Hello,

We build and refit spot-welding lines for car bodies. For the next lines we need a six-axis industrial robot arm on its own floor stand, with a hose package for the tool. We expect to order 1,500 a year.

It must carry 210 kg, with the tool's centre of mass up to 200 mm ahead of the flange and 150 mm to one side, and reach 2,500 mm from the base axis to the middle of the wrist. The base must turn half a turn each way. The three main axes should reach at least 100°/s and the wrist axes 150°/s. Repeatability should be within ±0.1 mm. Our guns bolt to an ISO 9409-1-125-6-M10 flange.

The robot's feet must sit 950 to 1,000 mm above the floor, to suit our conveyors. The stand's footprint may take 1,200 by 1,200 mm. Our fork trucks lift 1,250 kg at that height, and must be able to take the robot, without stand and hoses, off as one unit.

The cells are full of weld spatter, dust and oil mist, so we ask for IP65. Our cabinet holds the drives and runs on 400 V three-phase. The tool needs 24 V at 4 A, a field bus and two air lines at 6 bar. With its hoses on, the wrist must still turn half a turn each way and bend 75° each way.

Two things cost us dearly today. Worn cables mean taking the robot down, and we want to change them with it standing in place. And when a robot runs at full speed into the end of its base travel, we want to renew a few cheap parts, not a casting.

We aim to pay about €48,000 for robot, stand and hoses, without the cabinet.

Regards,
Body shop engineering

The designer's answer:

## What 210 kg at the end of 2.5 m asks

The payload weighs 210 × 9.81 = 2,060 N. I size for its centre 240 mm ahead of the flange, to leave room beyond the 200 asked. The lengths are 350 mm from axis 1 to axis 2, 1,154 to axis 3, 1,000 to the wrist centre and 215 to the flange.

- Axis 2, stretched: 2,060 × 2.609 m = 5,370 N m, plus about 4,900 of own weight (estimate), is 10,300 N m.
- Axis 3, arm level: about 4,050 N m, own weight included (estimate).
- Axes 4 and 5: the mass lies at most √(455² + 150²) = 479 mm off, so 990 N m plus the wrist's own weight.
- Axis 6: 2,060 × 0.15 = 310 N m.

## Where the weight and the drives go

| Choice | Taken | Rejected, and why |
|---|---|---|
| Help for axis 2 | oil cylinder on nitrogen | None: 10,300 N m exceeds the reducer's 7,000. Coil spring: the same force curve needs about 890 mm of deflection, and the pins are only 590 apart |
| Link arm | on one side | Fork: needs a second bearing at each joint. Even with the wrist bent square to one side, the payload tilts reducer 2 by only 2,060 × (0.479 + 0.095) = 1,180 N m |
| Motors 4 and 5 | behind the elbow, with long shafts | At the wrist: three 112 mm square motors do not pass its 196 mm mouth |
| Cables at axis 1 | through the hollow reducer | Outside loop: swept round the base, in the spatter |
| Arm | cast aluminium | Iron: about 45 kg more in the shell, or 580 N m at axis 2, two thirds of what it has spare at full stretch |

The cylinder has a 60 mm bore and a 40 mm rod, so 1,571 mm² of oil area. At 189 bar it pulls 29.7 kN on a lever of 217 mm and gives 6,450 N m. That leaves axis 2 with 3,850 N m loaded and −1,550 empty. Hot and fast, the oil stays under 295 bar (estimate); a rupture disc opens at 330.

With the link arm upright, its ear lies in line with the cylinder's pivot and axis 2. The cylinder then pulls straight through the axis, which holds only the arm's 4,050 N m. An ear 31 mm higher would add to the weight when the arm reaches backwards: 4,050 + 22,000 × 0.043 = 5,000 N m, 7 % above the rated torque.

When link arm and arm lean the same way, axis 2 holds 4,050 N m or less at every angle. It has most to hold with the link arm leaning 30° one way and the arm level the other way. The link arm's share, 10,300 − 4,050 = 6,250 N m when level, then works against the arm and the cylinder: 4,050 + 23,000 × 0.142 − 6,250 × sin 30° = 4,200 N m (estimate). With the gas 30 °C warmer, it has most to hold with the link arm leaning 50° back: 4,050 + 27,300 × 0.1987 − 6,250 × sin 50° = 4,690 N m, all that it is rated for.

## Six axes from two types of motor

The price aim settles this: one type of motor, of 22 N m, serves axes 1 to 3 and another, of 11 N m, axes 4 to 6. Torque at the axis is at most motor × ratio × 0.8 or what the reducer bears, whichever is less.

| Axis | Ratio | Weight to hold, N m | Rated, N m | Speed, °/s | Motor, rpm |
|---|---|---|---|---|---|
| 1 | 208 | none | 3,600 | 120 | 4,160 |
| 2 | 267 | 4,200 | 4,690 | 115 | 5,120 |
| 3 | 252 | 4,050 | 4,430 | 112 | 4,700 |
| 4 | 153 | 990 + wrist | 1,340 | 179 | 4,560 |
| 5 | 159 | 990 + wrist | 1,340 | 172 | 4,560 |
| 6 | 121 | 310 | 720 | 220 | 4,440 |

The fastest motor needs 5.12 × 74 = 379 V, so 400 V is enough, with some field weakening. The reducers are bought cycloidal units whose preloaded main bearings also form the joints. At axis 3, eighteen M16 of grade 12.9 hold by friction: 18 × 129 kN × 0.12 × 0.082 m = 22,800 N m, against a drive peak of 12,200.

## Half a turn each way, and a crash at the end

Axis 1 needs ±180° and gets ±182°. One fixed stop cannot allow more than a full turn, so the column's lug meets a stop that slides 134 mm each way in the base.

Stretched and loaded at full speed, the robot brings about 6.1 kJ (estimate). A drive that still pushes at its peak, 9,700 N m or 32 kN at the cup, adds 1.4 kJ. A steel cup on each side of the lug, 40 mm outside, 32 inside and 72 long, folds at about 190 kN over 45 mm and takes 8.5 kJ. A cup of 56 mm would leave axis 1 another 3°, but fold over only 34 mm and take 6.4 kJ, where robot and drive bring 7.2. Each is held by one screw. The lug is keyed into the column, so its six M12 only keep it from tipping.

## Three drives through one wrist

Motor 6 sits inside the arm, on the back of the wrist. The shafts from motors 4 and 5 pass it with 9 mm to spare at their hubs: 80 − 56 − 15. A 60-tooth wheel drives hollow reducer 4. A second turns a tube through it to a mitre pair and reducer 5. A shaft inside that tube drives axis 6 through mitre gears and three spur gears.

The spur gears run at up to 13 m/s. We have no gear grinder, so they are finish-hobbed in tempered steel on ground seats, then nitrided, which hardly distorts them.

## Pieces at 1,500 a year

| Pieces | Material | Process and what it asks |
|---|---|---|
| Base, column, link arm, wrist housings | ductile iron | sand cast with cores; 2° draft, 3 mm of stock on milled faces |
| Arm, oval wrist cover | aluminium A356 | sand cast, machined |
| Spur gears | 42CrMo4 | turned, hobbed, nitrided |
| Shafts and pins, but for the two long welded shafts | 42CrMo4, 16MnCr5 | turned, hardened, seats ground |
| Cylinder barrel | S355 | turned from tube, honed; threaded, so no weld distorts the bore |
| Stand | S235 | cut and bent plate, welded; four seats milled afterwards |
| Link covers, hose box lid | ABS | injection moulded |
| Brackets and panels | steel or aluminium sheet | laser cut, bent |

Patterns for the castings pay at this volume; welded boxes would need jigs and as much milling. Motors, reducers, bearings, seals, accumulators and hose clamps are bought.

## Cables that twist, and can be changed

Six motor and six resolver cables lie in a slack turn in the base and rise through a 108 mm tube. Over 1,750 mm, 182° twists them by 104° a metre; they bear 180. They enter from a sealed box through a split rubber transit of 150 mm. With that out, the plugs pass the hole and an arm reaches the tube.

The tool's lines run outside the link arm to a junction box on the arm. From there they pass through a second box, where a spring draws the wrist's hose back over 240 mm.

## Building it

Column and reducer 1 go on the base, which is then bolted to the stand. Reducer 2, link arm and arm follow. The wrist is built on a bench and slid on as one unit. The counterbalance is pinned on next, and cables and hoses come last, but for motor 6's leads, which go in with the wrist. Eight M24 and two pins locate the base, and two slots through it take a truck's forks.

## Check against the brief

| Target | Verdict |
|---|---|
| 210 kg at the given offsets | not shown while own weights are estimates: axis 2 holds at most 4,200 N m of its rated 4,690, which leaves 10 % spare, but none with warm gas; axis 3 has only 9 % spare. Before release the own weights must be worked out, and the gas filling lowered to give axis 2 some spare when warm. Tilting loads on the reducers are still to be checked |
| Reach 2,500 mm | met: axis 2 stops 5° above level, so 350 + 1,149.6 + 1,000.8 = 2,500 mm. A link arm of 1,150 would miss it by 4 mm |
| Half a turn each way | met, ±182° |
| 100 and 150°/s | met, 112 and 172 at the slowest axes |
| ±0.1 mm | to be tested |
| Tool flange | met: six M10 on a 125 mm circle, 80 H7 bore, 10 H7 pin hole |
| Feet at 950 to 1,000 mm | met, 975 |
| Footprint 1,200 mm square | met, 1,040 |
| Robot 1,250 kg, lifted as one | mass met, 1,080 by estimate; balance on the forks to be tested |
| IP65, spatter | to be tested; gear cases, motors and cable box have seals, O-rings or gaskets |
| 400 V supply | met, 379 V at the fastest motor |
| Tool power, bus and air | met: a 1 mm² pair for the 4 A, a bus cable and two 8 × 6 mm air hoses |
| Dressed wrist: half a turn, 75° | to be tested; about 85° of bend expected |
| Cables changed in place | to be tested on the first robot |
| Cheap parts after a crash | to be tested; by estimate (190 − 32) × 45 = 7.1 kJ is left for the robot's 6.1 while the drive still pushes |
| €48,000 | not costed; two motor types, sand castings and hobbed gears serve it |

One miss stays open: at the end of axis 1 the cables flex on about 76 mm, where 7.5 times their 13.5 mm asks 101. The slack turn must be laid wider, or the cables of motors 1 to 3 be of a type that bears 5.6 times its diameter. They need a flex test.

Trade-offs I accept:

- Hobbed gears will be louder than ground ones.
- The fork's ball bearing may see 14 kN, against a static rating of 21.6 (estimate).
- The bare wrist turns ±350°, but its hose allows only about half a turn.

design.py (build123d, millimetres) builds the pieces and their assembly, and ends with product, the parts list, where each made piece names the folder of its shop programs. Its other words: bodies: what moves as one, the first standing still; joins: how the copies of a body hold; joints: a tree, each at 0 in the pose drawn; loops: pins that close a linkage; couples: gears, screws, belts and cables; followers: pushed along until they touch; springs: their two ends; cables: drawn only; order: each copy with the way it comes from, and how far; show: about six seconds of the product at work; stands: false if it is held, hung or bolted down; mounted: what a wall, door or bench holds; pushed: stays until it is moved on; yearly: how many are made in a year; spec: the ratings, loads, sizes and flows of such a product; drives: what moves each axis; tools: tool points with their payload; harnesses: wires and cables with their ends, holds and runs, cut to length; tolerances: datums, sizes and fits that matter, by piece. Part 1 of 6:

FILE: design.py
"""Six-axis industrial arm, 210 kg at 2,500 mm, on its pedestal and with its dress pack.

Every link has its own frame: x forward, y to the left, z up, with the link arm upright and the arm level.
"""

import math
from bisect import bisect
from functools import cache
from itertools import accumulate
from typing import NamedTuple

from build123d import *


class Seat(NamedTuple):
    """A round recess, bore or face, milled from `side` between two levels. `free` is the diameter that is already open."""

    name: str
    side: str
    centre: tuple
    d: float
    top: float
    floor: float
    free: float = 0
    lead: float = 0  # lead-in chamfer of a fit
    solid: bool = False  # cut from the solid, not from a cast recess


class Track(NamedTuple):
    """A milled land or slot, `d` wide along a line of points."""

    name: str
    side: str
    points: list
    d: float
    top: float
    floor: float


class Sector(NamedTuple):
    """A part of a round rim, milled to `d` between two angles."""

    name: str
    side: str
    centre: tuple
    d: float
    angles: tuple
    top: float
    floor: float


class Undercut(NamedTuple):
    """A closed groove in a bore, which is `mouth` across."""

    name: str
    side: str
    centre: tuple
    d: float
    top: float
    floor: float
    mouth: float


class Holes(NamedTuple):
    """Like holes from `side`: drilled, tapped or reamed."""

    name: str
    side: str
    points: list
    d: float
    top: float
    depth: float
    kind: str = "drill"  # or tap, ream, flat
    through: bool = False
    pitch: float = 0


class Turned(NamedTuple):
    """A round piece along z: (diameter, z where it ends) steps from `start`, and grooves (diameter, from, to)."""

    start: float
    outside: list
    inside: list = []
    grooves: list = []
    edge: float = 0.5
    leads: tuple = ()  # (diameter, z) of the edges over which a seal is pushed
    reliefs: tuple = ()  # grooves in the bore, into which a slotting or threading tool runs out


class Reducer(NamedTuple):
    """A cycloidal reducer along z, from the back of its case (0) to the face of its carrier."""

    body: float
    case_length: float
    flange: float
    flange_from: float
    flange_to: float
    carrier: float
    length: float
    hollow: float
    case_screws: tuple  # thread, pitch circle, count
    carrier_screws: tuple
    ratio: float
    face_ring: tuple = ()  # centre and mean diameter of the O-ring in the carrier's face
    ports: tuple = ()  # oil holes in that face


class Motor(NamedTuple):
    """A servo motor: flange face on z = 0, shaft along +z."""

    flange: float
    flange_t: float
    body: float
    stator_end: float
    brake_end: float
    length: float
    cap: float
    spigot: float
    screws: tuple
    shaft: float
    shaft_length: float
    key: tuple  # width, height over the shaft; a shaft without one is splined
    rotor: float


def outward(side):
    return 1 if side[0] == "+" else -1


def spigot(d):
    """A pilot in a bore of d, H7/h6."""
    return d - (0.04 if d > 100 else 0.03)


def ring_seat(bearing):
    """The bore for an outer ring that locates its shaft, K6; one that floats has its own size, H6."""
    return bearing[1] - 0.005


def journal(bearing):
    """The seat of an inner ring, k5, with its mean interference. Both fits together take 0.012 of the bearing's C3 clearance, 0.02."""
    return bearing[0] + 0.01


def polar(r, angle, centre=(0, 0)):
    return (centre[0] + r * math.cos(math.radians(angle)), centre[1] + r * math.sin(math.radians(angle)))


def circle_of(screws, centre=(0, 0), half_step=True):
    _, pitch_circle, count = screws
    return [polar(pitch_circle / 2, 360 / count * (k + half_step / 2), centre) for k in range(count)]


def turned_by(points, angle):
    return [polar(math.hypot(u, v), math.degrees(math.atan2(v, u)) + angle) for u, v in points]


def at_corners(points):
    return [p for angle in CORNERS for p in turned_by(points, angle)]


def gauge_land(side, angle, radius, level, centre=(0, 0)):
    """The milled end of the lug on which a gauge cartridge shoulders."""
    path = turned_by(both_sides([(radius + GAUGE_REACH + END_MILL / 2, GAUGE_LUG / 2 + 2)]), angle)
    return Track("land of the gauge cartridge", side, [(centre[0] + u, centre[1] + v) for u, v in path], END_MILL, *(level + way * outward(side) * GAUGE_LUG / 2 for way in (1, -1)))


def both_sides(points):
    """The points, and their mirror images in the first axis, as one outline."""
    return [*points, *[(u, -v) for u, v in reversed(points)]]


SHOULDER = (350, 675)  # axis 2, ahead of axis 1 and above the base's underside
LINK_LENGTH = 1154
ARM_LENGTH = 1000
ARM_DROP = 41  # axis 4 below axis 3
FLANGE_REACH = 215
POSE = {"A1": 26, "A2": -65, "A3": 73, "A4": 90, "A5": 55, "A6": 0}  # A2: -90 is upright; A3: 0 is stretched
RANGES = {"A1": (-182, 182), "A2": (-140, -5), "A3": (-120, 155), "A4": (-350, 350), "A5": (-125, 125), "A6": (-350, 350)}
# Zeroing, with the link arm upright and arm and wrist level and straight: on axes 1 to 5 the pin of a gauge cartridge drops into a notch, on axis 6 two marks line up
GAUGE_THREAD, GAUGE_REACH, GAUGE_LUG = (10, 1), 26, 22  # its lug is milled so far from the notched face, which is milled too, and is so wide
O = (0, 0)
ELBOW = (0, LINK_LENGTH)
AXIS_4 = (0, -ARM_DROP)

# ---- Shop sizes
STOCK = 3  # on cast faces that are machined
DRAFT = 2
END_MILL = 20
PRESS = 0.03
SLIP = 0.03  # off a shaft that slides, or is bonded, into its hub
END_PLAY = 0.3
CORD, CORD_GROOVE = 3, (4, 2.3)  # of the O-rings; width and depth of their grooves
THIN_CORD, THIN_GROOVE = 2, (3, 1.55)
SQUEEZE = 0.9  # a seal's lip is drawn so far into what it runs on
SEAL_LEAD = (1.5, 4)  # the cone that leads a seal in, ISO 5597
PITCH = {3: 0.5, 4: 0.7, 5: 0.8, 6: 1, 8: 1.25, 10: 1.5, 12: 1.75, 16: 2, 20: 2.5, 24: 3, 75: 2}
TAP_DRILL = {3: 2.5, 4: 3.3, 5: 4.2, 6: 5, 8: 6.8, 10: 8.5, 12: 10.2, 16: 14, 20: 17.5, 24: 21}
CLEAR = {3: 3.4, 4: 4.5, 5: 5.5, 6: 6.6, 8: 9, 10: 11, 12: 13.5, 16: 17.5, 20: 22, 24: 25}
OIL_PLUG = (16, 1.5)  # M16x1.5: DIN 908 on flat lands, DIN 906 elsewhere

MAIN_MOTOR = Motor(180, 16, 160, 135, 180, 215, 125, 130, (12, 200, 4), 32, 58, (10, 3), 90)
WRIST_MOTOR = Motor(126, 12, 112, 150, 210, 235, 88, 95, (8, 145, 4), 19, 36, (), 60)
DRAIN_1 = (125, 0)
REDUCER_1 = Reducer(420, 146, 480, 70, 100, 380, 157, 162, (12, 452, 24), (16, 320, 16), 35, (DRAIN_1, 21), (DRAIN_1,))
REDUCER_2 = Reducer(350, 120, 396, 50, 80, 315, 135, 54, (12, 374, 24), (16, 230, 18), 267, (O, 201), (polar(85, 55), polar(85, 235)))
REDUCER_3 = Reducer(284, 113, 325, 60, 85, 253, 125, 54, (10, 306, 24), (16, 164, 18), 252, (O, 135), ((0, 52), (0, -52)))  # its carrier screws grip with 22,800 N m
REDUCER_4 = Reducer(236, 56, 236, 0, 30, 190, 72, 58, (10, 214, 12), (10, 168, 12), 51, (O, 133))
REDUCER_5 = Reducer(186, 68, 232, 18, 38, 150, 74, 38, (8, 208, 12), (12, 120, 12), 53, (O, 141))
REDUCER_6 = Reducer(160, 56, 200, 26, 44, 136, 61, 28, (8, 180, 12), (8, 102, 12), 121)
BACK_RING_4 = 193  # the O-ring in the back of reducer 4

# ---- Pedestal
CORNERS = (-45, 45, 135, 225)
PEDESTAL_HEIGHT = 950
PLATE_T = 25
FLOOR_PLATE = (520, 365)  # half the width, half a long side
TOP_PLATE = (505, 345)
PEDESTAL_BODY = (410, 255)
SHELL_T, SHELL_BEND = 10, 20
FLOOR_OPENING, TOP_OPENING = 640, 480  # the inside is welded and painted through them
ANCHORS = [(550, -105), (550, 0), (550, 105)]  # along a diagonal, and across it
FOOT_PLATE = both_sides([(405, 110), (440, 152), (535, 152), (582, 100)])
FOOT_PLATE_SCREWS = [(525, -118), (553, 0), (525, 118)]
SEAT_SKIM, FOOT_SEAT, FOOT_SEAT_WIDTH = 1, [(503, -125), (503, 125)], 200  # the four seats are milled after welding
TOP_FIXTURE = [polar(300, 45 * k) for k in range(8)]
SHELL_HEIGHT = PEDESTAL_HEIGHT - 2 * PLATE_T + SEAT_SKIM
BOLT_RADIUS = 460
FOOT_BOLTS = [polar(BOLT_RADIUS, -7.5), polar(BOLT_RADIUS, 7.5)]
BASE_PIN, BASE_PIN_SHANK = 20, 20 + PRESS  # the shank is p6
BASE_PINS = [polar(BOLT_RADIUS, angle) for angle in CORNERS[::2]]

# ---- Base
BASE_SOLE = 4  # the casting clears the foot plates by this much, and is parted here
FOOT_T = 27
BASE_FOOT = both_sides([(340, 125), (470, 100), (497, 75)])
SOLE, SOLE_WIDTH = [(436, -58), (436, 58)], 80
BASE_DECK, DECK_UNDER = 205, 177
BASE_CONE = [(0, BASE_SOLE), (392, BASE_SOLE), (390, 24), (335, 32), (250, 140), (236, BASE_DECK + 6), (0, BASE_DECK + 6)]
BASE_ROOM = [(0, -20), (312, -20), (310, 36), (234, 132), (226, DECK_UNDER - STOCK), (0, DECK_UNDER - STOCK)]
PONTOON = {BASE_SOLE: [(205, 408), (376, 218), (296, 118)], 190: [(110, 332), (227, 202), (155, 112)]}  # half outlines by height
PONTOON_ROOM = {-20: [(208, 400), (370, 220), (282, 110)], 175: [(110, 322), (218, 202), (138, 102)]}
FORK_SLOT = (268, 118, 104, 62)  # y, z, width, height
NECK_TOP = 226
BASE_GATE = (400, 280)  # where the iron comes in
BOX_FRONT, BOX_BACK, BOX_WIDTH, BOX_TOP, BOX_WALL = -350, -535, 356, 305, 12
BOX_SLOPE = 15
PANEL = (340, 280, 5)
PANEL_Z = 156
PANEL_WINDOW = (290, 230)
PANEL_CORNER, WINDOW_CORNER = 10, 16
PANEL_SCREWS = [(u, v) for u in (-158, 158) for v in (-120, -40, 40, 120)] + [(u, v) for u in (-80, 0, 80) for v in (-128, 128)]
PANEL_PLACE = Pos(BOX_BACK + PANEL_Z * math.tan(math.radians(BOX_SLOPE)), 0, PANEL_Z) * Rot(0, BOX_SLOPE - 90, -90)
# The end stops meet 1 to 2 degrees past each range. Buffers and crush cups are renewed after a crash; their lugs stay whole
BUFFER_D, BUFFER_H, BUFFER_STUD = 40, 30, 12
# Axis 1, stretched, loaded and at full speed, brings 6.1 kJ, and a drive that still pushes 1.4. A cup folds at 190 kN (270 at most) over 45 mm, and so takes 8.5 kJ in 9 degrees
CUP_D, CUP_BORE, CUP_LENGTH, CUP_FLOOR, CUP_PAD = 40, 32, 72, 5, (3, 8)  # its pad: head and spigot
STOP_X, STOP_TRAVEL = -288, 134  # the trailing stop runs in grease, and ends axis 1 at 183 degrees each way
STOP_SHOE = [(0, -20), (0, 20)]
STOP_TRACK = [(STOP_X, y + math.copysign(STOP_TRAVEL, y)) for _, y in STOP_SHOE]
STOP_FOOT, STOP_PEG, STOP_HEIGHT, STOP_FLOOR = 50, (36, 44, 4), 78, NECK_TOP - 12
KEEPER_X, KEEPER_T, KEEPER_HALF, HOOD_T = (-340, -236), 15, 190, 3
KEEPER_SCREWS = [(STOP_X + x, side * y) for x in (38, -38) for side in (1, -1) for y in (80, 125, 170)]
DRAIN_Z, DRAIN_FACE = 191, 238  # the oil of axis 1 runs out at the base's front
HOOD_SCREWS = [(BOX_FRONT - x, y) for x in (22, 62) for y in (-145, 145)]
# A gasket on a milled face, and a bulkhead with a split cable transit, seal the box round the converter board.
# With the transit out, the plugs pass its hole and an arm reaches the mouth of the cable tube: the harnesses are renewed in place
BULKHEAD_X, BULKHEAD_T, TUNNEL_FLOOR = -265, 14, 20
TRANSIT_Z, TRANSIT_D = 106, 150
CABLE_BUNDLE, LINE_BUNDLE = 42, 19
TRANSIT_WAYS = {LINE_BUNDLE: -40, CABLE_BUNDLE: 25}  # y of each
GASKET_T, GASKET_SQUEEZE = 3, 0.5
# The slack that axis 1 needs lies in one flat turn inside the base, on a sheet that is let into its underside
BOTTOM_D, BOTTOM_T, BOTTOM_SEAT = 700, 3, 8
BOTTOM_SCREWS = both_sides([(BULKHEAD_X, 110), (328, 60)])
TUBE_D, TUBE_BORE, TUBE_FLANGE, TUBE_TOP = 120, 108, 140, 450
TUBE_SEAT = BASE_DECK - 8
GAUGE_1 = 232  # height of its pin

# ---- Rotating column
COLUMN_SEAT = BASE_DECK + REDUCER_1.length - REDUCER_1.flange_from
COLUMN_DECK = 428
DRUM = [(0, COLUMN_SEAT - STOCK), (266, COLUMN_SEAT - STOCK), (266, 362), (212, COLUMN_DECK), (0, COLUMN_DECK + 14)]
GEAR_ROOM = [(0, 250), (207, 250), (207, 312), (214, 320), (214, 370), (198, 388), (196, 415), (0, 415)]
GEAR_ROOM_WALL = [(0, 290), (450, 290), (450, 358), (234, 358), (232, 378), (216, 398), (214, COLUMN_DECK + 2), (0, COLUMN_DECK + 2)]
CHEEK_WALL, TAIL_WALL = 17, 20
CHEEK_FIXTURE = [(180, 528), (110, 720)]
CHEEK = [  # z, x from, x to, y from, y to, fullness left and right, parting
    (305, -150, 215, -80, 215, (2.4, 6), 0),
    (380, -190, 285, -80, 250, (2.8, 6), 0),
    (460, -135, 410, -80, 240, (3.4, 6), 0),
    (520, -88, 500, -80, 226, (3.8, 6), 0),
    (600, -32, 560, -80, 208, (4, 6), 0),
    (675, 18, 574, -80, 194, (4, 6), 0),
    (750, 68, 561, -80, 182, (4, 6), 0),
    (820, 135, 521, -80, 171, (4, 6), 0),
    (868, 208, 464, -78, 160, (4, 6), 0),
    (891, 278, 408, -72, 146, (4, 6), 0),
    (899, 325, 370, -60, 120, (4, 6), 0),
]
TAIL = [  # x, z from, z to, left, right (as -y), fullness, parting
    (-470, 556, 672, -70, 160, 6, 0),
    (-380, 500, 688, -108, 156, 6, 0),
    (-280, 415, 698, -140, 148, 6, 0),
    (-180, 345, 710, -150, 142, 6, 0),
    (-60, 330, 732, -140, 128, 6, 0),
    (55, 330, 768, -120, 94, 6, 0),
    (150, 340, 812, -100, 88, 6, 0),
    (230, 380, 840, -80, 66, 6, 0),
]
WELL = [(92, 0), (60, 80), (-40, 118), (-160, 120), (-270, 106), (-355, 62), (-390, -10), (-355, -80), (-260, -112), (-140, -112), (-20, -94), (62, -62)]
TAIL_WINDOW = [(-345, 615), (-30, 650), (-150, 445), (-235, 445)]
WELL_POSTS = [(-18, 480), (32, 620)]  # x, z of the holders over the cable tube
WELL_POST_LEANS, WELL_PAD = (0, 8), -76
EGG = [(494, 690), (458, 788), (355, 828), (245, 785), (168, 660), (160, 545), (245, 508), (385, 540), (466, 600)]
PIVOT = (-455, 615)  # of the counterbalance
PIVOT_BOSS, PIVOT_FACE, PIVOT_DEPTH = 146, -205, 80
MOTOR_1 = (-165, 0)
MOTOR_1_FACE, MOTOR_2_FACE = 490, -4
SHOULDER_FACE = -95  # reducer 2's flange lies on it
SHOULDER_HUB = 420
SEAL_1 = (TUBE_D, 150, 12)
SEAL_1_SEAT, SEAL_1_TOP = 428, 440
FILLER_1, WELL_FLOOR = (-50, 90), COLUMN_DECK + 2
DRAIN_2, DRAIN_2_FACE = polar(160, 245, SHOULDER), -24
STOP_LUG, STOP_LUG_FOOT = (326, 40, 40), (242, 268, 31, 26)  # reach, width and height of its nose; radii, half angle and height of its foot
STOP_LUG_ROOT = (272, 44)  # so far out and to each side the foot has the nose's height
STOP_LUG_SCREWS, STOP_LUG_CUP = [polar(254, side * a) for side in (1, -1) for a in (13, 20, 27)], (302, STOP_LUG[2] / 2)
STOP_KEY_DEPTH = 28  # the nose is keyed into the column, and the screws only keep it from tipping
STOP_KEY_SLOT = both_sides([(x, (STOP_LUG[1] - END_MILL) / 2) for x in (285, 247)])
LUGS, LUG_HALF, LUG_RADIUS, LUG_LEVEL = [(139, 1, 290), (6, -1, 268)], 27, 242, -124  # the link arm's two stop lugs: angle about axis 2, the way that its buffer looks, reach
ANVIL_D, ANVIL_RADIUS, ANVIL_LEAD, ANVIL_TIP = 52, 256, 21, -148
SHOULDER_STOPS = [polar(ANVIL_RADIUS, angle - 90 - end + hand * ANVIL_LEAD, SHOULDER) for (angle, hand, _), end in zip(LUGS, RANGES["A2"])]
ANVIL_RIBS = [((135, 503), (140, 470)), ((261, 417), (170, 410))]  # where the rib behind each anvil ends, at its tip and at its root
TAIL_BOSS, TAIL_BOSS_D, PIVOT_PAD = (-352, 505), 70, (-480, -430, 660, 694)
TAIL_LOBES, TAIL_LOBE_D = [(-408, 492), (-350, 456)], 36
FLANK_BOSS, FLANK_BOSS_D, FLANK_BOSS_FACE = (-324, 636), 34, 140  # it carries the hose down the tail's left flank
FLANK_SLOPE, FLANK_TILT = 33, 20  # of the hose, and of its post
TAIL_SEATS = [(PIVOT, 255, 72, -160, 10), (TAIL_LOBES[1], 240, 20, -120, 0)]  # of the two holders under the tail: centre, angle, radius, level, turn
TAIL_SEAT_WIDTH = 36
HOSE_PAD_ANGLES = (140, 220, 256)  # the hose arm sits on the last
HOSE_PAD_TOP, HOSE_PAD_T = 346, 20
HOSE_ARM_SCREWS = [(281, -16), (281, 16)]

# ---- Link arm
LINK_PARTING, LINK_WALL = -205, 16
LINK = [  # z, x from, x to, y from, y to, fullness inside and outside, parting
    (-95, -172, 172, -318, -172, (5, 4.5), LINK_PARTING),
    (0, -198, 200, -334, -160, (5, 4.5), LINK_PARTING),
    (150, -188, 194, -350, -142, (5, 4), LINK_PARTING),
    (300, -158, 164, -366, -156, (5, 3.6), LINK_PARTING),
    (500, -134, 138, -374, -170, (5, 3.4), LINK_PARTING),
    (750, -124, 126, -372, -174, (5, 3.4), LINK_PARTING),
    (934, -134, 134, -358, -168, (5, 3.4), LINK_PARTING),
    (1054, -155, 155, -338, -162, (5, 3.2), LINK_PARTING),
    (1154, -168, 168, -312, -160, (5, 3), LINK_PARTING),
    (1224, -153, 153, -286, -160, (5, 3), LINK_PARTING),
    (1279, -112, 112, -258, -162, (5, 3), LINK_PARTING),
    (1309, -65, 65, -237, -166, (5, 3), LINK_PARTING),
    (1322, -18, 18, -220, -178, (5, 3), LINK_PARTING),
]
LINK_FACE_2 = SHOULDER_FACE - REDUCER_2.length + REDUCER_2.flange_from
LINK_FLOOR_2, LINK_SKIRT_2, LINK_HUB_2, POCKET_2 = -208, -129, 436, 292
GAUGE_2 = (-125, LINK_HUB_2 / 2 - 5, -137)  # angle, radius of the notched face, level
LINK_NOSE, LINK_NOSE_LEVELS = turned_by(both_sides([(190, 44), (238, 8)]), -42), (-165, -216)
ELBOW_FACE, ELBOW_FLOOR, ELBOW_BACK = -105, -42, -25  # reducer 3's flange lies on the face, over the floor of its oil room
LINK_FACE_3 = ELBOW_FACE - REDUCER_3.length + REDUCER_3.flange_from
LINK_FLOOR_3, LINK_SKIRT_3, LINK_HUB_3, POCKET_3 = -195, -143, 330, 222
ELBOW_RECESS = [(x, LINK_LENGTH - z) for z, x in both_sides([(25, 116), (143, 52)])]  # a shallow step under the cover
EAR = (-220, -16.4)  # in line with the counterbalance's pivot and axis 2 while the link arm is upright
EAR_D, EAR_IN, EAR_OUT, EAR_SEAT = 116, -186, -322, -302
BALANCER_Y, CLEVIS_GAP = -250, 50
CLEVIS = [(EAR[0] + x, z) for x, z in ((-110, -130), (75, -130), (50, -15), (50, 125), (-110, 125))]  # its floor slants away from the rod, which stays clear while the buffer gives
COVER_T, COVER_GAP, COVER_HEM = 3, 1, -72
COVER_WASHER = (6.4, 12, 1.6)  # ISO 7089
TOWERS_2 = [(-72, 40), (72, 40)]
TOWERS_3 = [(-55, LINK_LENGTH), (55, LINK_LENGTH)]
LINK_WINDOW = (915, 160, 66)  # z, length, width: the harness comes out here
CORE_HOLE = (0, 750)
LINK_HOLDERS = {(0, 185): -358, (0, 795): -375, (0, 1021): -349}  # two for the dress pack, one for the harness: place and level
LINK_POST = (0, 86)

# ---- Arm
ARM_BACK, ARM_FRONT, ARM_WALL = -190, 566, 15
ARM = [  # x, z from, z to, left, right (as -y), fullness, parting
    (ARM_BACK - STOCK, -202, 148, -80, 92, 7, 0),
    (-100, -204, 160, -80, 94, 6, 0),
    (0, -202, 166, -80, 96, 6, 0),
    (150, -184, 142, -84, 100, 4.5, 0),
    (300, -166, 102, -102, 106, 3, 0),
    (450, -158, 80, -114, 114, 2.2, 0),
    (ARM_FRONT + STOCK, -160, 78, -119, 119, 2, 0),
]
ARM_HUB, ARM_MOUTH, ARM_RING = 336, 196, 46
MOTOR_3_FACE = 85
SEAL_3 = (35, 52, 7)
DRAIN_3, DRAIN_3_FACE = (0, -46), -199
SHAFT_OFFSET = 80
WRIST_MOTORS = [(0, SHAFT_OFFSET - ARM_DROP), (0, -SHAFT_OFFSET - ARM_DROP)]
TRAY_Z = 180
TRAY_PADS = (-160, 175)
TRAY_SCREWS = [(x, y) for x in TRAY_PADS for y in (-35, 35)]
BRACKET_PAD, BRACKET_Z = 378, 165
BRACKET_SCREWS = [(BRACKET_PAD, -25), (BRACKET_PAD, 25)]
SIDE_BOSSES, SIDE_BOSS_D, SIDE_FACE = [(x, -ARM_DROP) for x in (295, 450)], 22, 153  # they carry the side plate
# The leads of motor 6 end in two sockets on a gasketed plate, behind the side plate
ENTRY, ENTRY_FACE, ENTRY_WIDTH, SOCKET_PLATE = (250, 10), 108, 36, (120, 58, 8)
ENTRY_SLOT = [(ENTRY[0] + x, ENTRY[1]) for x in (-25, 25)]
ENTRY_SCREWS = both_sides([(-52, 18), (52, 18)])
SOCKET_CORNER, SOCKET_WINDOW = 6, (88, 38, 18)  # the window is the gasket's
ENTRY_SOCKETS, ENTRY_SOCKET_TURN = [(-24, 0), (24, 0)], -40
TIE_MOUNT, TIE_MOUNT_DROP = (19, 5), 24  # on the back of motor 6: it keeps the resolver's lead off the connecting shafts
ELBOW_LUG_RADIUS = 200
ELBOW_LUG = [(x, LINK_LENGTH - r) for r, x in both_sides([(170, 17), (270, 27)])]  # its flanks are radial; 90 MPa under the drive's peak and the arm's weight
ELBOW_STOPS, ELBOW_STOP_LEVEL, WEB_TIP = [(-17, -1), (52, 1)], -131, -158  # angle of each buffer's tip, and the way that it looks
GAUGE_3 = (17.5, LINK_HUB_3 / 2 - 5, -149)
ARM_CREASE = [(225, -66), (490, -146)]
ARM_CROWN = ((0, 158), 40)

# ---- Wrist, about the wrist centre
# Shaft seals part three oil rooms, each with a filler and a drain: gear case and reducer 4; mitre room and reducer 5; side gears and reducer 6
WRIST_BACK = ARM_FRONT - ARM_LENGTH
WRIST_D = 236
PLATE_FRONT, CASE_BACK, CASE_WALL, CASE_FRONT, CASE_BORE = -408, -411, -352, -334, 190
BODY_BACK = CASE_FRONT + REDUCER_4.length
BODY_FLANGE, BODY_FLANGE_FRONT, BODY_PILOT, BODY_LAND = 196, -235, 110, 144
NECK = [  # x, y from, y to, z from, z to, fullness, parting
    (-245, -66, 66, -66, 66, 2, 0),
    (-205, -62, 62, -62, 62, 2.1, 0),
    (-160, -54, 54, -53, 53, 2.4, 0),
    (-115, -50, 50, -50, 50, 2.8, 0),
    (-30, -50, 50, -50, 50, 3, 0),
]
TONGUE_D, TONGUE_HALF, NECK_BORE, BEVEL_ROOM = 150, 52, 78, 86
WRIST_BUFFER, WRIST_BUFFER_AT, WRIST_BUFFER_SEAT = (20, 4), (-140, 0), 52  # the buffers of axis 5
LOBE_IN = 56
ROUND_LOBE_FACE = TONGUE_HALF + REDUCER_5.length - REDUCER_5.flange_to
OVAL_FACE, OVAL_FLOOR, OVAL_COVER_T = -106, -84, 16
OVAL = [(162, 0), (150, 39), (100, 63), (20, 74), (-48, 63), (-86, 0), (-48, -63), (20, -74), (100, -63), (150, -39)]
OVAL_SCREWS = both_sides([(-58, 34), (0, 60), (70, 55), (124, 44)])
OVAL_SCALLOPS = both_sides([(-80, 49), (-1, 82), (72, 76), (133, 62)])  # the seats of their heads run out to here
TONGUE_PLUG, LOBE_PLUG = (0, -12), (24, -91)
GAUGE_4, GAUGE_5 = (0, REDUCER_4.length - 7), (180, REDUCER_5.flange / 2, 70)
SIDE_GEAR = (2, 28)  # module, teeth
SIDE_PITCH, SIDE_ROOM = SIDE_GEAR[0] * SIDE_GEAR[1], 70
CROSS_SHAFTS = [O, (2 * SIDE_PITCH, 0)]
FLANGE_T, FLANGE_D = 14, 160
REDUCER_6_BACK = FLANGE_REACH - FLANGE_T - REDUCER_6.length
NOSE_FACE = REDUCER_6_BACK + REDUCER_6.flange_from
NOSE = [(0, 80), (14, 80), (80, 128), (100, 150), (100, NOSE_FACE + STOCK), (0, NOSE_FACE + STOCK)]
BRIDGE = both_sides([(79, 17), (104, 50), (150, 44), (158, 20)])
BEARING_SMALL, BEARING_TUBE, BEARING_WIDE = (15, 32, 9), (30, 55, 13), (45, 68, 12)  # 6002, 6006, 61909
BEARING_LOBE, LOBE_WAY = (45, 85, 19), 88  # 6209; it shares the fork's side moment with reducer 5, and comes in through the gear room
NEEDLE, THRUST_BEARING = (15, 21, 14), (15.05, 28, 4)  # HK1514 RS; AXK1528 between its washers
SLEEVE_FLANGE, SLEEVE_PILOT, SLEEVE_SEAT = 96, 84, (BODY_BACK + 3, BODY_BACK + 73)
CARTRIDGE_SEAT, CARTRIDGE_COLLAR, LOBE_BEARING_Y = 48, 54, OVAL_FLOOR + BEARING_LOBE[2]
CARTRIDGE_SHANK = CARTRIDGE_SEAT + 2 * PRESS  # in the tongue it is the oval lobe's journal, and is shrunk in with retaining compound
SLEEVE_SEAL, CROSS_SEAL = (35, 47, 7), (19, 27, 4)
SEAL_5, PINION_SEAL, PINION_SEAL_AT = (45, 62, 7), (20, 32, 7), PLATE_FRONT - 18
LARGE_CLIP, SMALL_CLIP = (28.6, 1.5, 3.5, 5), (14.3, 1, 2.2, 3.6)  # DIN 471 30 and 15: groove, thickness, width, lug
PIN_D = 45  # of the counterbalance
PIN_SCREWS = (6, 62, 2)
BEARING_PINION = (20, 37, 9)  # 6904
KEY = (5, 14, 3)  # DIN 6885 A 5x5x14: width, length, depth of its seat
LONG_KEY = (5, 22, 3)  # DIN 6885 A 5x5x22
SMALL_KEY = (KEY[0], KEY[0] - KEY[2])  # width, height over the shaft
MAIN_KEYWAY = 52
MOTOR_SPLINE, TUBE_SPLINE = (1, 17), (1, 28)  # involute splines: module, teeth
SPLINE_LENGTH, SPLINE_PLAY, HOB_ROOM = 30, 0.04, 12
BLIND_SPLINE, SPLINE_RELIEF = 27, (20.3, 5)  # length of an inner spline in a blind bore; diameter and width of the groove behind it
# The spur gears run at up to 13 m/s. For want of a gear grinder they are never quenched: they are finish-hobbed to ISO 1328 grade 7
# in tempered steel, on their ground seats, and then nitrided
BACKLASH = 0.08  # off each gear
POWER_SOCKET, RESOLVER_SOCKET, SOCKET_MOUTH = (20, 26), (16, 20), 26  # thread and width of each; their mouth
TONGUE_SCREW_SEAT, SPIDER_ANGLE = 13, 25
INPUT_GEARS = (2, 20, 60)  # module, teeth of pinion and wheel
GEARS_5, GEARS_4 = (-403, -385), (-380, -362)
GEAR_4_SCREWS, GEAR_4_PILOT = (6, 74, 6), 56
PINION_RELIEF = 46
PINIONS = [(0, SHAFT_OFFSET), (0, -SHAFT_OFFSET)]
PINION_TAIL = -476
# At the drives' peaks, 83 and 20 N m, the mitre gears bear 310 and 220 MPa at the root and under 1,000 on the flank
MITRE_5 = (3, 24, 15, 30, 66)  # module, teeth, face, bore, mounting distance
MITRE_6 = (2.5, 18, 10, 15, 32)
SHIM = 0.5  # DIN 988, picked to set each mesh
LARGE_SHIM, SMALL_SHIM = (30.1, 42, SHIM), (15.1, 21, SHIM)
TUBE_TAIL, TUBE_NOSE = -388, -MITRE_6[4] - THRUST_BEARING[2]
MITRE_SPLINE = (-TUBE_NOSE, 14 - TUBE_NOSE)  # from the gear's apex
SLEEVE_BACK, SLEEVE_FRONT = BODY_BACK - 5, -MITRE_5[4] - SHIM
GEAR_5_FRONT, THRUST_WASHER = -364, (17.2, 26, 1.5)
TUBE_CLIPS = (GEAR_5_FRONT + END_PLAY, SLEEVE_BACK + 1 - LARGE_CLIP[1] - 0.1)
MITRE_KEY, SIDE_KEY = 24.5, 99
# A pilot centres the gear case and the tongue; each has one flat-sided dowel, which only keeps it from turning
CASE_DOWEL, CASE_DOWEL_ANGLE = (8, 20, 10), 30  # diameter, length, shank
CASE_DOWELS = [polar(108, CASE_DOWEL_ANGLE)]
TONGUE_PIN, TONGUE_DOWEL_ANGLE = (8, 16, 9), 30
DOWEL_LAND = 1.6
ROUND_COVER_T, ROUND_COVER_SEAT = 30, 20
ROUND_COVER_WASHER = (8.4, 15, 1.6)  # ISO 7092; the cover's screws also clamp reducer 5
TOOL_SCREWS = [polar(62.5, a) for a in (30, 90, 150, 210, 270, 330)]  # ISO 9409-1-125-6-M10, with its 80 H7 bore and 10 H7 pin hole
TOOL_PIN, TOOL_BORE, FLANGE_PILOT = (62.5, 0), 80, 50


def tip_d(module, teeth):
    return module * (teeth + 2)


def root_d(module, teeth):
    """A neck into which the hob runs out."""
    return module * (teeth - 2.6)


def spline_bore(module, teeth):
    return module * (teeth - 1.2)


def key_seats(d, places, key):
    width, length, depth = key
    return [Track("key seat", "+X", [(0, z - (length - width) / 2), (0, z + (length - width) / 2)], width, d / 2, d / 2 - depth) for z in places]


def clip_groove(clip, z):
    return (clip[0], z, z + clip[1] + 0.1)


def wrist_pinion(teeth_at):
    return Turned(PINION_TAIL, [(tip_d(*MOTOR_SPLINE), PINION_TAIL + SPLINE_LENGTH), (root_d(*MOTOR_SPLINE), PINION_TAIL + SPLINE_LENGTH + HOB_ROOM), (journal(BEARING_PINION), PLATE_FRONT),
                                (25, teeth_at[0] - 1), (tip_d(*INPUT_GEARS[:2]), teeth_at[1] + 1), (19, CASE_WALL), (journal(BEARING_SMALL), CASE_WALL + BEARING_SMALL[2])], edge=0.6)


def motor_hub(shank, screw_seat):
    """A shaft that is keyed on a main motor and drawn up by a screw, measured from the motor's face."""
    return Turned(6, [(50, 64), *shank], [(MAIN_MOTOR.shaft, MAIN_MOTOR.shaft_length), (CLEAR[8], screw_seat), (14, shank[-1][1])], reliefs=[(41, MAIN_KEYWAY, MAIN_MOTOR.shaft_length)])


def blind_spline(start, end):
    """The bore for a motor's spline, and the groove behind it."""
    wall = start + BLIND_SPLINE + SPLINE_RELIEF[1]
    return {"inside": [(spline_bore(*MOTOR_SPLINE), wall + 1), (0, end)], "reliefs": [(SPLINE_RELIEF[0], start + BLIND_SPLINE, wall)]}


# ---- Turned pieces
GEARS_1 = (2.5, 19, 113)
CENTRE_GEAR_Z, CENTRE_GEAR_SCREWS = 376, (8, 166, 8)
SCREW_SEAL = (8.2, 12, 1)  # DIN 7603; it keeps the oil out of the hollow pinions
SPLINE = (1.5, 20, 30)  # module, teeth, length
CABLE_TUBE = Turned(TUBE_SEAT, [(spigot(TUBE_FLANGE), BASE_DECK - 0.1), (TUBE_D, TUBE_TOP)], [(TUBE_BORE, TUBE_TOP)], [(TUBE_D - 3, BASE_DECK + 8, BASE_DECK + 12)], 1)
CRUSH_CUP = Turned(0, [(CUP_D, CUP_LENGTH)], [(CLEAR[8], CUP_FLOOR), (CUP_BORE, CUP_LENGTH)])
CENTRE_GEAR = Turned(0, [(tip_d(GEARS_1[0], GEARS_1[2]), 26)], [(140, 26)])
PINION_1 = motor_hub([(40, 85), (tip_d(*GEARS_1[:2]), 117)], 110)
INPUT_SHAFT_2 = motor_hub([(26, 100), (tip_d(*SPLINE[:2]), 100 + SPLINE[2])], 110)
INPUT_SHAFT_3 = motor_hub([(SEAL_3[0], 150), (26, 189), (tip_d(*SPLINE[:2]), 189 + SPLINE[2])], 110)
# A connecting shaft is fixed on its motor's spline and slides, greased, on the pinion's, with 2 of room; 0.2 out of line bends it with 10 N
HUB_LENGTH, HUB_SPIGOT, HUB_SCREW = 40, 16, (0, 15)
SHAFT_HUB = Turned(0, [(30, HUB_LENGTH), (HUB_SPIGOT + PRESS, HUB_LENGTH + 20)], edge=1, **blind_spline(0, HUB_LENGTH + 20))
HUB_BACK, HUB_FRONT = ARM_BACK + WRIST_MOTOR.shaft_length - SPLINE_LENGTH + 2, ARM_LENGTH + PINION_TAIL + SPLINE_LENGTH - 2
SHAFT_TUBE_LENGTH = HUB_FRONT - HUB_BACK - 2 * HUB_LENGTH
SHAFT_TUBE = Turned(0, [(22, SHAFT_TUBE_LENGTH)], [(HUB_SPIGOT, 22), (15, SHAFT_TUBE_LENGTH - 22), (HUB_SPIGOT, SHAFT_TUBE_LENGTH)])
MOTOR_PLATE = Turned(WRIST_BACK - 5, [(spigot(ARM_MOUTH), WRIST_BACK), (WRIST_D, CASE_BACK), (spigot(CASE_BORE), PLATE_FRONT)], [(186, WRIST_BACK), (WRIST_MOTOR.spigot, WRIST_BACK + 4), (60, PLATE_FRONT - BEARING_WIDE[2]), (ring_seat(BEARING_WIDE), PLATE_FRONT)])
GEAR_CASE = Turned(CASE_BACK, [(WRIST_D, CASE_FRONT)], [(CASE_BORE, CASE_WALL), (BODY_PILOT, CASE_FRONT)], edge=1)
PINION_4, PINION_5 = wrist_pinion(GEARS_4), wrist_pinion(GEARS_5)
WHEEL_D = tip_d(INPUT_GEARS[0], INPUT_GEARS[2])
GEAR_4 = Turned(GEARS_4[0], [(WHEEL_D, GEARS_4[1])], [(GEAR_4_PILOT, GEARS_4[1])])
GEAR_5 = Turned(PLATE_FRONT - BEARING_WIDE[2], [(journal(BEARING_WIDE), PLATE_FRONT), (52, GEARS_5[0]), (WHEEL_D, GEARS_5[1]), (42, GEAR_5_FRONT)], [(32, TUBE_TAIL), (spline_bore(*TUBE_SPLINE), GEAR_5_FRONT)])
SLEEVE_SEAL_AT = SLEEVE_BACK + BEARING_TUBE[2] + 5
SLEEVE = Turned(SLEEVE_BACK, [(SLEEVE_FLANGE, SLEEVE_SEAT[0]), (SLEEVE_PILOT - 2, SLEEVE_SEAT[0] + 10), (SLEEVE_PILOT + 0.05, SLEEVE_SEAT[1]), (72, SLEEVE_FRONT)],
                [(ring_seat(BEARING_TUBE), SLEEVE_BACK + 1 + BEARING_TUBE[2]), (SLEEVE_SEAL[1], SLEEVE_SEAL_AT + SLEEVE_SEAL[2]), (44, SLEEVE_FRONT - BEARING_TUBE[2]), (ring_seat(BEARING_TUBE), SLEEVE_FRONT)])
TUBE_SPLINES = [(TUBE_TAIL, TUBE_TAIL + SPLINE_LENGTH), (-MITRE_SPLINE[1], TUBE_NOSE)]
TUBE_SHAFT = Turned(TUBE_TAIL, [(BEARING_TUBE[0] - SLIP, TUBE_SPLINES[0][1]), (root_d(*TUBE_SPLINE), TUBE_SPLINES[0][1] + HOB_ROOM), (BEARING_TUBE[0] - SLIP, SLEEVE_BACK - 2),
                                (journal(BEARING_TUBE), SLEEVE_BACK + 1 + BEARING_TUBE[2]), (SLEEVE_SEAL[0], SLEEVE_FRONT - BEARING_TUBE[2]), (journal(BEARING_TUBE), SLEEVE_FRONT - 1),
                                (MITRE_5[3] - SLIP, TUBE_SPLINES[1][0] - HOB_ROOM), (root_d(*TUBE_SPLINE), TUBE_SPLINES[1][0]), (MITRE_5[3] - SLIP, TUBE_NOSE)],
                    [(18, TUBE_NOSE - NEEDLE[2] - END_PLAY), (NEEDLE[1], TUBE_NOSE)], [clip_groove(LARGE_CLIP, z) for z in TUBE_CLIPS])
CENTRE_CLIP = -17.3  # before the mitre gear, whose thrust goes through the needle thrust bearing into the tube shaft
CENTRE_ENDS = (WRIST_BACK + WRIST_MOTOR.shaft_length - SPLINE_LENGTH + 2, -14)
CENTRE_SHAFT = Turned(CENTRE_ENDS[0], [(THRUST_WASHER[1], TUBE_TAIL - THRUST_WASHER[2] - 0.1), (17, TUBE_SHAFT.inside[0][1] - 2), (NEEDLE[0], -MITRE_6[4] - 1), (MITRE_6[3] - SLIP, CENTRE_ENDS[1])],
                      grooves=[clip_groove(SMALL_CLIP, CENTRE_CLIP)], edge=0.3, **blind_spline(*CENTRE_ENDS))
CROSS_IN, CROSS_OUT = MITRE_6[4] + SHIM, -OVAL_FLOOR
SIDE_TEETH, SIDE_HUB = (88, 104), 111  # each side gear overhangs the two bearings of its cartridge, and the cover carries nothing
CROSS_CLIPS = (CROSS_OUT, SIDE_HUB)
CROSS_SEAL_AT = CROSS_OUT - BEARING_SMALL[2] - 8
CARTRIDGE = Turned(29, [(CARTRIDGE_SHANK, TONGUE_HALF), (CARTRIDGE_COLLAR, TONGUE_HALF + 3), (journal(BEARING_LOBE), CROSS_OUT)],  # the fit closes the inner bore by 0.03 in the tongue, by 0.015 in the swing housing
                   [(BEARING_SMALL[1] + 0.02, CROSS_IN + BEARING_SMALL[2]), (25, CROSS_SEAL_AT), (CROSS_SEAL[1], CROSS_OUT - BEARING_SMALL[2]), (ring_seat(BEARING_SMALL), CROSS_OUT)])
CROSS_SHAFT = Turned(15, [(MITRE_6[3] - SLIP, CROSS_IN + 1), (journal(BEARING_SMALL), CROSS_IN + BEARING_SMALL[2]), (CROSS_SEAL[0], CROSS_OUT - BEARING_SMALL[2]), (journal(BEARING_SMALL), CROSS_OUT), (BEARING_SMALL[0] - SLIP, SIDE_HUB + 3)],
                     grooves=[clip_groove(SMALL_CLIP, z) for z in CROSS_CLIPS])
SIDE_WHEEL = Turned(CROSS_OUT + SMALL_CLIP[1] + END_PLAY, [(22, SIDE_TEETH[0]), (tip_d(*SIDE_GEAR), SIDE_TEETH[1]), (28, SIDE_HUB)], [(BEARING_SMALL[0], SIDE_HUB)])
IDLER = Turned(SIDE_TEETH[0], [(tip_d(*SIDE_GEAR), SIDE_TEETH[1]), (28, -OVAL_FACE - END_PLAY)], [(NEEDLE[1], -OVAL_FACE - END_PLAY)])
IDLER_PIN = Turned(CROSS_OUT - 16, [(12 + PRESS, CROSS_OUT), (26, SIDE_TEETH[0] - 0.1), (NEEDLE[0], -OVAL_FACE - 1)])
ROUND_COVER = Turned(0, [(REDUCER_5.flange, ROUND_COVER_T)], [(REDUCER_5.body, ROUND_COVER_T - 6), (0, ROUND_COVER_T)], edge=3)
TOOL_FLANGE = Turned(-3, [(spigot(FLANGE_PILOT), 0), (FLANGE_D, FLANGE_T)], [(0, FLANGE_T - 8), (TOOL_BORE, FLANGE_T)])

# ---- Counterbalance, along the cylinder from its pivot
# Oil on the rod's side presses on 1.4 l of nitrogen. Filled to 140 bar with the link arm upright, it reaches 189 bar
# (under 295 when hot and fast) and 6,450 N m with the link arm level. The room behind the piston breathes through a filter.
STUD, STUD_LENGTH, STUD_RELIEF = 24, 29, (19.5, 5)
EYE_WIDTH, EYE_NECK = 44, 79
EYE_BEARING, EYE_SEAL_T = (PIN_D, 55, 30), 7  # an NK 45/30 in each eye, greased through its ring; the seals' lips look outward and let old grease out
CYLINDER_EYE, ROD_EYE = (130, 72, 60), (94, 52, -60)  # across the eye, across its neck, angle of its grease nipple
# Nothing is welded on the honed barrel: its cap is screwed on, M75x2, until the eyes are in line, and locked by a slotted nut, DIN 981 KM15
CAP_D, CAP_FLOOR, CAP_MOUTH, CAP_THREAD, CAP_RELIEF = 90, EYE_NECK + 14, EYE_NECK + 32, 75, 4
LOCK_NUT = (98, 13)
LOCK_NUT_END = CAP_MOUTH + LOCK_NUT[1]
BREATHER_AT, BREATHER_THREAD = (EYE_NECK + CAP_FLOOR) / 2, (8, 1)
BONDED_SEALS = {18: (18.7, 26, 1.5), 16: (16.7, 24, 1.5), 10: (10.7, 16, 1.5)}  # by thread
BARREL_GROOVE, BACK_UP_T = (2.5, 6.8), 1.4
BORE_D, ROD_D, BARREL_D = 60, 40, 76
HEAD_AT, HEAD_T, HEAD_D, HEAD_ARM, HEAD_REACH, HEAD_PILOT = 400, 50, 112, 50, 136, 70
HEAD_SCREWS = [polar(45, a) for a in (0, 50, 130, 180, 230, 310)]
ACCUMULATORS = [(0, 110), (0, -110)]
ACCUMULATOR_D, ACCUMULATOR_LENGTH, PORT = 124, 170, (18, 1.5)
PASSAGE_AT, GAUGE_AT = 17, 78
ROD_LENGTH = 382
PISTON_COLLAR, PISTON_COLLAR_D = 8, 50  # it stays short of the head, even while the buffer of axis 2 gives
BARREL = Turned(CAP_FLOOR + 1, [(CAP_THREAD, LOCK_NUT_END + 2 + CAP_RELIEF), (BARREL_D, HEAD_AT - 30), (HEAD_D - 2, HEAD_AT), (spigot(HEAD_PILOT), HEAD_AT + 10)], [(BORE_D, HEAD_AT + 10)],
                [(CAP_THREAD - 3, LOCK_NUT_END + 2, LOCK_NUT_END + 2 + CAP_RELIEF), (HEAD_PILOT - 3, *(HEAD_AT + z for z in BARREL_GROOVE))], leads=[(BORE_D, HEAD_AT + 10)])
BARREL_END = Turned(EYE_NECK - STUD_LENGTH, [(STUD, EYE_NECK), (CAP_D, CAP_MOUTH)], [(0, CAP_FLOOR), (CAP_THREAD, CAP_MOUTH)], [(STUD_RELIEF[0], EYE_NECK - STUD_RELIEF[1], EYE_NECK)], 1,
                    reliefs=[(CAP_THREAD + 1, CAP_FLOOR, CAP_FLOOR + CAP_RELIEF)])
ROD = Turned(-STUD_LENGTH, [(STUD, 0), (ROD_D - 0.04, ROD_LENGTH), (STUD, ROD_LENGTH + STUD_LENGTH)],
             grooves=[(STUD_RELIEF[0], -STUD_RELIEF[1], 0), (STUD_RELIEF[0], ROD_LENGTH, ROD_LENGTH + STUD_RELIEF[1]), (ROD_D - 3, 3, 6)], edge=1, leads=[(ROD_D - 0.04, ROD_LENGTH)])
PISTON = Turned(-STUD_LENGTH, [(BORE_D - 0.1, 0), (PISTON_COLLAR_D, PISTON_COLLAR)], [(STUD, 0), (ROD_D, PISTON_COLLAR)], [(BORE_D - 10, -15, -7)])
ROD_SEAL, ROD_BUSH, WIPER = (ROD_D, 50, 7), (ROD_D, 44, 25), (ROD_D, 50, 5)
GLAND_D, GLAND_END = 64, HEAD_T + 20
OIL_ROOM, ROD_SEAL_GROOVE = (56, 20), (24, 32)  # the U-cup is folded into a closed groove, 50 x 8
WIPER_AT = GLAND_END - WIPER[2]
ROD_BUSH_AT = WIPER_AT - ROD_BUSH[2]
PIVOT_EYE = PIVOT_FACE - BALANCER_Y
PIVOT_PIN = Turned(-PIVOT_DEPTH + 2, [(PIN_D + 0.08, 0), (70, PIVOT_EYE - EYE_WIDTH / 2 - 0.2), (PIN_D - 0.03, PIVOT_EYE + EYE_WIDTH / 2 + 0.2)], edge=1)
RETAINER_D, RETAINER_T = 70, 8
ROD_PIN = Turned(EAR_SEAT - EAR_IN + 2, [(PIN_D - 0.03, 0), (76, 8)], edge=1)

# ---- Connector panel and board
MOTOR_CONNECTOR, DATA_CONNECTOR, SUPPLY_CONNECTOR = (-35, 0), (-112, -30), (122, 45)
MOTOR_INSERT, DATA_INSERT, SUPPLY_INSERT = (56, 110), (20, 86), (30, 50)  # their cut-outs

INSERT_DEPTH = 16
EARTH_STUD, EARTH_WASHER = (-112, 90), (8.4, 16, 1.6)  # M8, for the earth lead from the cabinet
TOOTHED_WASHER, EARTH_LUG_T = (8.4, 15, 0.8), 1  # it bites through the paint
BASE_EARTHS, LINK_EARTH = [(132, 165), (98, 165)], (25, -10)
BOARD, BOARD_AT, BOARD_LIFT = (90, 190, 1.6), (52, -10), 10
BOARD_SCREWS = [(u, v) for u in (-40, 40) for v in (-90, 0, 90)]

# ---- Hose holders and dress pack
SUPPLY_D, HOSE_D, HARNESS_D = 69, 56, 48  # the black hose of the dress pack, its ringed hose, and the robot's own conduit
HOLDER_WIDTH, SUPPLY_STAND, HOSE_STAND, HARNESS_STAND, POST_STAND = 36, 53, 46, 40, 75
SHORT_STUD, LONG_STUD = 10, 18  # of the holders: into a thread, and through a sheet to a nut
SUPPLY_TRUMPET, HARNESS_TRUMPET = (104, 50), (84, 44)  # mouth, and its distance from the holder's middle
OUTLET_COLLAR = (78, 34, 62)  # diameter, from, to
ARM_SHEET, ARM_BEND = 5, 5  # of the hose arm
HOSE_ARM_TOP, HOSE_ARM_WIDTH, HOSE_ARM_HOLDERS = 430, 60, (368, 478)
HOSE_ARM = [(269, HOSE_PAD_TOP), (333, HOSE_PAD_TOP), (333, HOSE_ARM_TOP - ARM_SHEET), (500, HOSE_ARM_TOP - ARM_SHEET)]  # radius and height along its underside
TRAY_T, LID_HEIGHT, LID_WALL, BOX_Y = 5, 96, 3.5, 140
BOX_OUTLINE = [(x, BOX_Y + y) for x, y in both_sides([(-405, 108), (-220, 220), (245, 220)])]
LID_SCREWS = [(x, BOX_Y + 10) for x in (-374, -40, 140)]
LID_POST = 80
BOX_CORNER, LID_DRAFT, LID_BLEND = 24, 4, 2
LID_COLLAR = 195  # from here forward the lid's edges are square
TRAY_HOLDERS, TRAY_HOLDER_ANGLES = [(215, 150), (-110, 135)], (205, 180)  # under the tray
OUTLET, INLET = (215, -15), (215, 310)
HOSE_Z = TRAY_Z + TRAY_T + HOSE_STAND
WEAR_RINGS, SPRING_SEAT_AT, RING_D = (374, 803), -145, 80
RINGED_HOSE, HOSE_WALL, FINE_RIBS = (-170, WEAR_RINGS[1]), 8, (16, 2.5)  # pitch and depth of the fine ribs
# The length over the wrist wears first. It is coupled on under the front ring, and renewed alone
WRIST_HOSE, WRIST_HOSE_STRAIGHT, WRIST_HOSE_BEND, WRIST_HOSE_DROOP = 204, 77, 250, 35
RING_SCREW, RING_SCREW_SEAT = (34, 0), 8
RETRACTOR_SPRING = (4, 68, 11, 380)  # wire, outside, coils, free length; the hose guides it
RETRACTION = 240
STAR_LENGTH = 20
HOSE_END, TOOL_PORTS = 60, [polar(15, 90 * k + 45) for k in range(4)]  # two M12 sockets and two air couplings
SPRING_ENDS = (SPRING_SEAT_AT + 22, OUTLET[0] - HOLDER_WIDTH / 2)
STOP_POST = (SPRING_ENDS[0] + RETRACTION + 5, OUTLET[1] - RING_D / 2)  # it ends the hose's travel
BRACKET_T, BRACKET_BEND, BRACKET_FRONT, BRACKET_SIDES, SADDLE_D = 5, 40, 500, (-103, 140), 248
BRACKET = [(250, BRACKET_Z), (BRACKET_FRONT, BRACKET_Z), (BRACKET_FRONT, 62)]  # x, z along its inside
BRACKET_HOLDERS = [(302, -85), (442, -85)]
SIDE_PLATE, SIDE_T = [(272, -55), (472, -55), (472, 72), (194, 80), (190, 36), (272, -28)], 3
SIDE_RAIL, RAIL_T = (276, 470, -53, -29), 5  # x from, x to, z from, z to
JUNCTION = (335, 468, 119, -24, 32)  # x from, x to, y from, z from, z to
JUNCTION_SCREWS = [(412, 4), (452, 4)]
HOSE_PLUG, PLUG_THREAD, PLUG_D = (365, 4), (40, 1.5, 14), 56  # the grey hose is plugged on here; thread, pitch, length
PLUG_NUT, PLUG_BEND, PLUG_ANGLE, PLUG_SLEEVE = 12, 30, 45, 16
LINES = {"power": "M12 power", "bus": "M12 4", "air 1": "fitting", "air 2": "fitting"}
PORT_D, PORT_HEIGHT = 14, 12  # the sockets and push-in fittings
PORTS_IN = [(386 + 23 * k, 134) for k in range(len(LINES))]

BASE_CUTS = [
    *[Track("foot sole", "-Z", turned_by(SOLE, a), SOLE_WIDTH + 4, -STOCK, 0) for a in CORNERS],
    Track("land of the gate", "-Z", [(BASE_GATE[0] + 10, BASE_GATE[1] + y) for y in (-50, 50)], 20, BASE_SOLE, FOOT_T + STOCK + 1),
    Seat("seat of the bottom sheet", "-Z", O, BOTTOM_D + 2, BASE_SOLE, BOTTOM_SEAT, 510),
    Holes("bottom sheet", "-Z", BOTTOM_SCREWS, 6, BOTTOM_SEAT, 11, "tap"),
    Seat("land for the carrier screws", "-Z", O, 356, DECK_UNDER - STOCK, DECK_UNDER, TUBE_BORE),
    Seat("pilot of reducer 1", "+Z", O, REDUCER_1.carrier, BASE_DECK + 6, BASE_DECK, TUBE_BORE, 1, True),
    Seat("seat of the cable tube", "+Z", O, TUBE_FLANGE, BASE_DECK, TUBE_SEAT, TUBE_BORE, 1, True),
    Track("land of the stop keeper", "+Z", [(-287, y) for y in (10 - KEEPER_HALF, KEEPER_HALF - 10)], 116, NECK_TOP + STOCK, NECK_TOP),
    Track("track of the trailing stop", "+Z", STOP_TRACK, STOP_FOOT, NECK_TOP, STOP_FLOOR),
    gauge_land("+Z", 90, REDUCER_1.body / 2, GAUGE_1),
    *[Seat("bolt land", "+Z", p, 48, FOOT_T + STOCK, FOOT_T) for p in at_corners(FOOT_BOLTS)],
    Holes("carrier screws", "+Z", circle_of(REDUCER_1.carrier_screws), CLEAR[16], BASE_DECK, BASE_DECK - DECK_UNDER, through=True),
    Holes("foot bolts", "+Z", at_corners(FOOT_BOLTS), CLEAR[24], FOOT_T, FOOT_T, through=True),
    Holes("locating pins", "+Z", BASE_PINS, BASE_PIN, FOOT_T + STOCK, FOOT_T + STOCK, "ream", True),
    Holes("keeper screws", "+Z", KEEPER_SCREWS, 12, NECK_TOP, 18, "tap"),
    Holes("oil way from reducer 1", "+Z", [DRAIN_1], 10, BASE_DECK, BASE_DECK - DRAIN_Z + 2),
    Holes("oil way to the drain", "+X", [(0, DRAIN_Z)], 11, DRAIN_FACE + 4, DRAIN_FACE + 4 - DRAIN_1[0]),
    Holes("drain plug", "+X", [(0, DRAIN_Z)], OIL_PLUG[0], DRAIN_FACE + 4, 17, "tap", pitch=OIL_PLUG[1]),
    Holes("earth screws", "-X", BASE_EARTHS, 8, BULKHEAD_X - BULKHEAD_T / 2, 16, "tap"),
    Holes("hood screws", "+Z", HOOD_SCREWS, 6, BOX_TOP, 11, "tap"),
]
BASE_JIG = [
    Holes("fixture holes", "+Z", at_corners([(487, 25)]), 6.6, FOOT_T + STOCK, FOOT_T + 2 * STOCK, through=True),
]
PANEL_FACE = [tuple((PANEL_PLACE * Pos(0, v, END_MILL / 2)).position)[::2] for v in (160, -152)]  # x, z of a ball mill at the top and the foot of the gasket's face
PANEL_THREADS = [Holes("panel screws", "+Z", PANEL_SCREWS, 6, 0, BOX_WALL, "tap", True)]
COLUMN_CUTS = [
    Seat("face for reducer 1", "-Z", O, 2 * DRUM[1][0] + 8, COLUMN_SEAT - STOCK, COLUMN_SEAT, 410),
    Seat("pilot of reducer 1", "-Z", O, REDUCER_1.body, COLUMN_SEAT, 320, 410, 1),
    Holes("case screws of reducer 1", "-Z", circle_of(REDUCER_1.case_screws), 12, COLUMN_SEAT, 24, "tap"),
    Track("slot for the stop lug", "-Z", STOP_KEY_SLOT, END_MILL, COLUMN_SEAT, COLUMN_SEAT + STOP_KEY_DEPTH + 1),
    Holes("screws of the stop lug", "-Z", STOP_LUG_SCREWS, 12, COLUMN_SEAT, 27, "tap"),
    Track("face for motor 1", "+Z", [(MOTOR_1[0] + x, 0) for x in (-42, 42)], MAIN_MOTOR.flange + 6, MOTOR_1_FACE + STOCK, MOTOR_1_FACE),
    Seat("spigot of motor 1", "+Z", MOTOR_1, MAIN_MOTOR.spigot, MOTOR_1_FACE, MOTOR_1_FACE - 6, 120, 1),
    Seat("seat of the shaft seal", "-Z", O, SEAL_1[1], GEAR_ROOM[-1][1], SEAL_1_SEAT, 128, 1, True),
    Seat("face for reducer 2", "-Y", SHOULDER, SHOULDER_HUB + 4, SHOULDER_FACE - STOCK, SHOULDER_FACE, 340),
    Seat("bore for reducer 2", "-Y", SHOULDER, REDUCER_2.body, SHOULDER_FACE, -41, 120, 1),
    gauge_land("-Y", *GAUGE_2, SHOULDER),
    Holes("case screws of reducer 2", "-Y", circle_of(REDUCER_2.case_screws, SHOULDER), 12, SHOULDER_FACE, 24, "tap"),
    Holes("drain of axis 2", "+Y", [DRAIN_2], OIL_PLUG[0], DRAIN_2_FACE, 17, "tap", True, OIL_PLUG[1]),
    Holes("filler of axis 1", "+Z", [FILLER_1], OIL_PLUG[0], WELL_FLOOR, WELL_FLOOR - GEAR_ROOM[-1][1], "tap", True, OIL_PLUG[1]),
    Seat("face for the pivot pin", "-Y", PIVOT, 116, PIVOT_FACE - STOCK, PIVOT_FACE, PIN_D - 2 * STOCK),
    Seat("bore for the pivot pin", "-Y", PIVOT, PIN_D, PIVOT_FACE, PIVOT_FACE + PIVOT_DEPTH + 2, PIN_D - 2 * STOCK, 1),
    Seat("face for motor 2", "+Y", SHOULDER, 240, MOTOR_2_FACE + STOCK, MOTOR_2_FACE, 120),
    Seat("spigot of motor 2", "+Y", SHOULDER, MAIN_MOTOR.spigot, MOTOR_2_FACE, MOTOR_2_FACE - 6, 120, 1),
    Holes("screws of motor 2", "+Y", circle_of(MAIN_MOTOR.screws, SHOULDER), 12, MOTOR_2_FACE, 23, "tap"),
    Holes("screws of motor 1", "+Z", circle_of(MAIN_MOTOR.screws, MOTOR_1), 12, MOTOR_1_FACE, 23, "tap"),
]
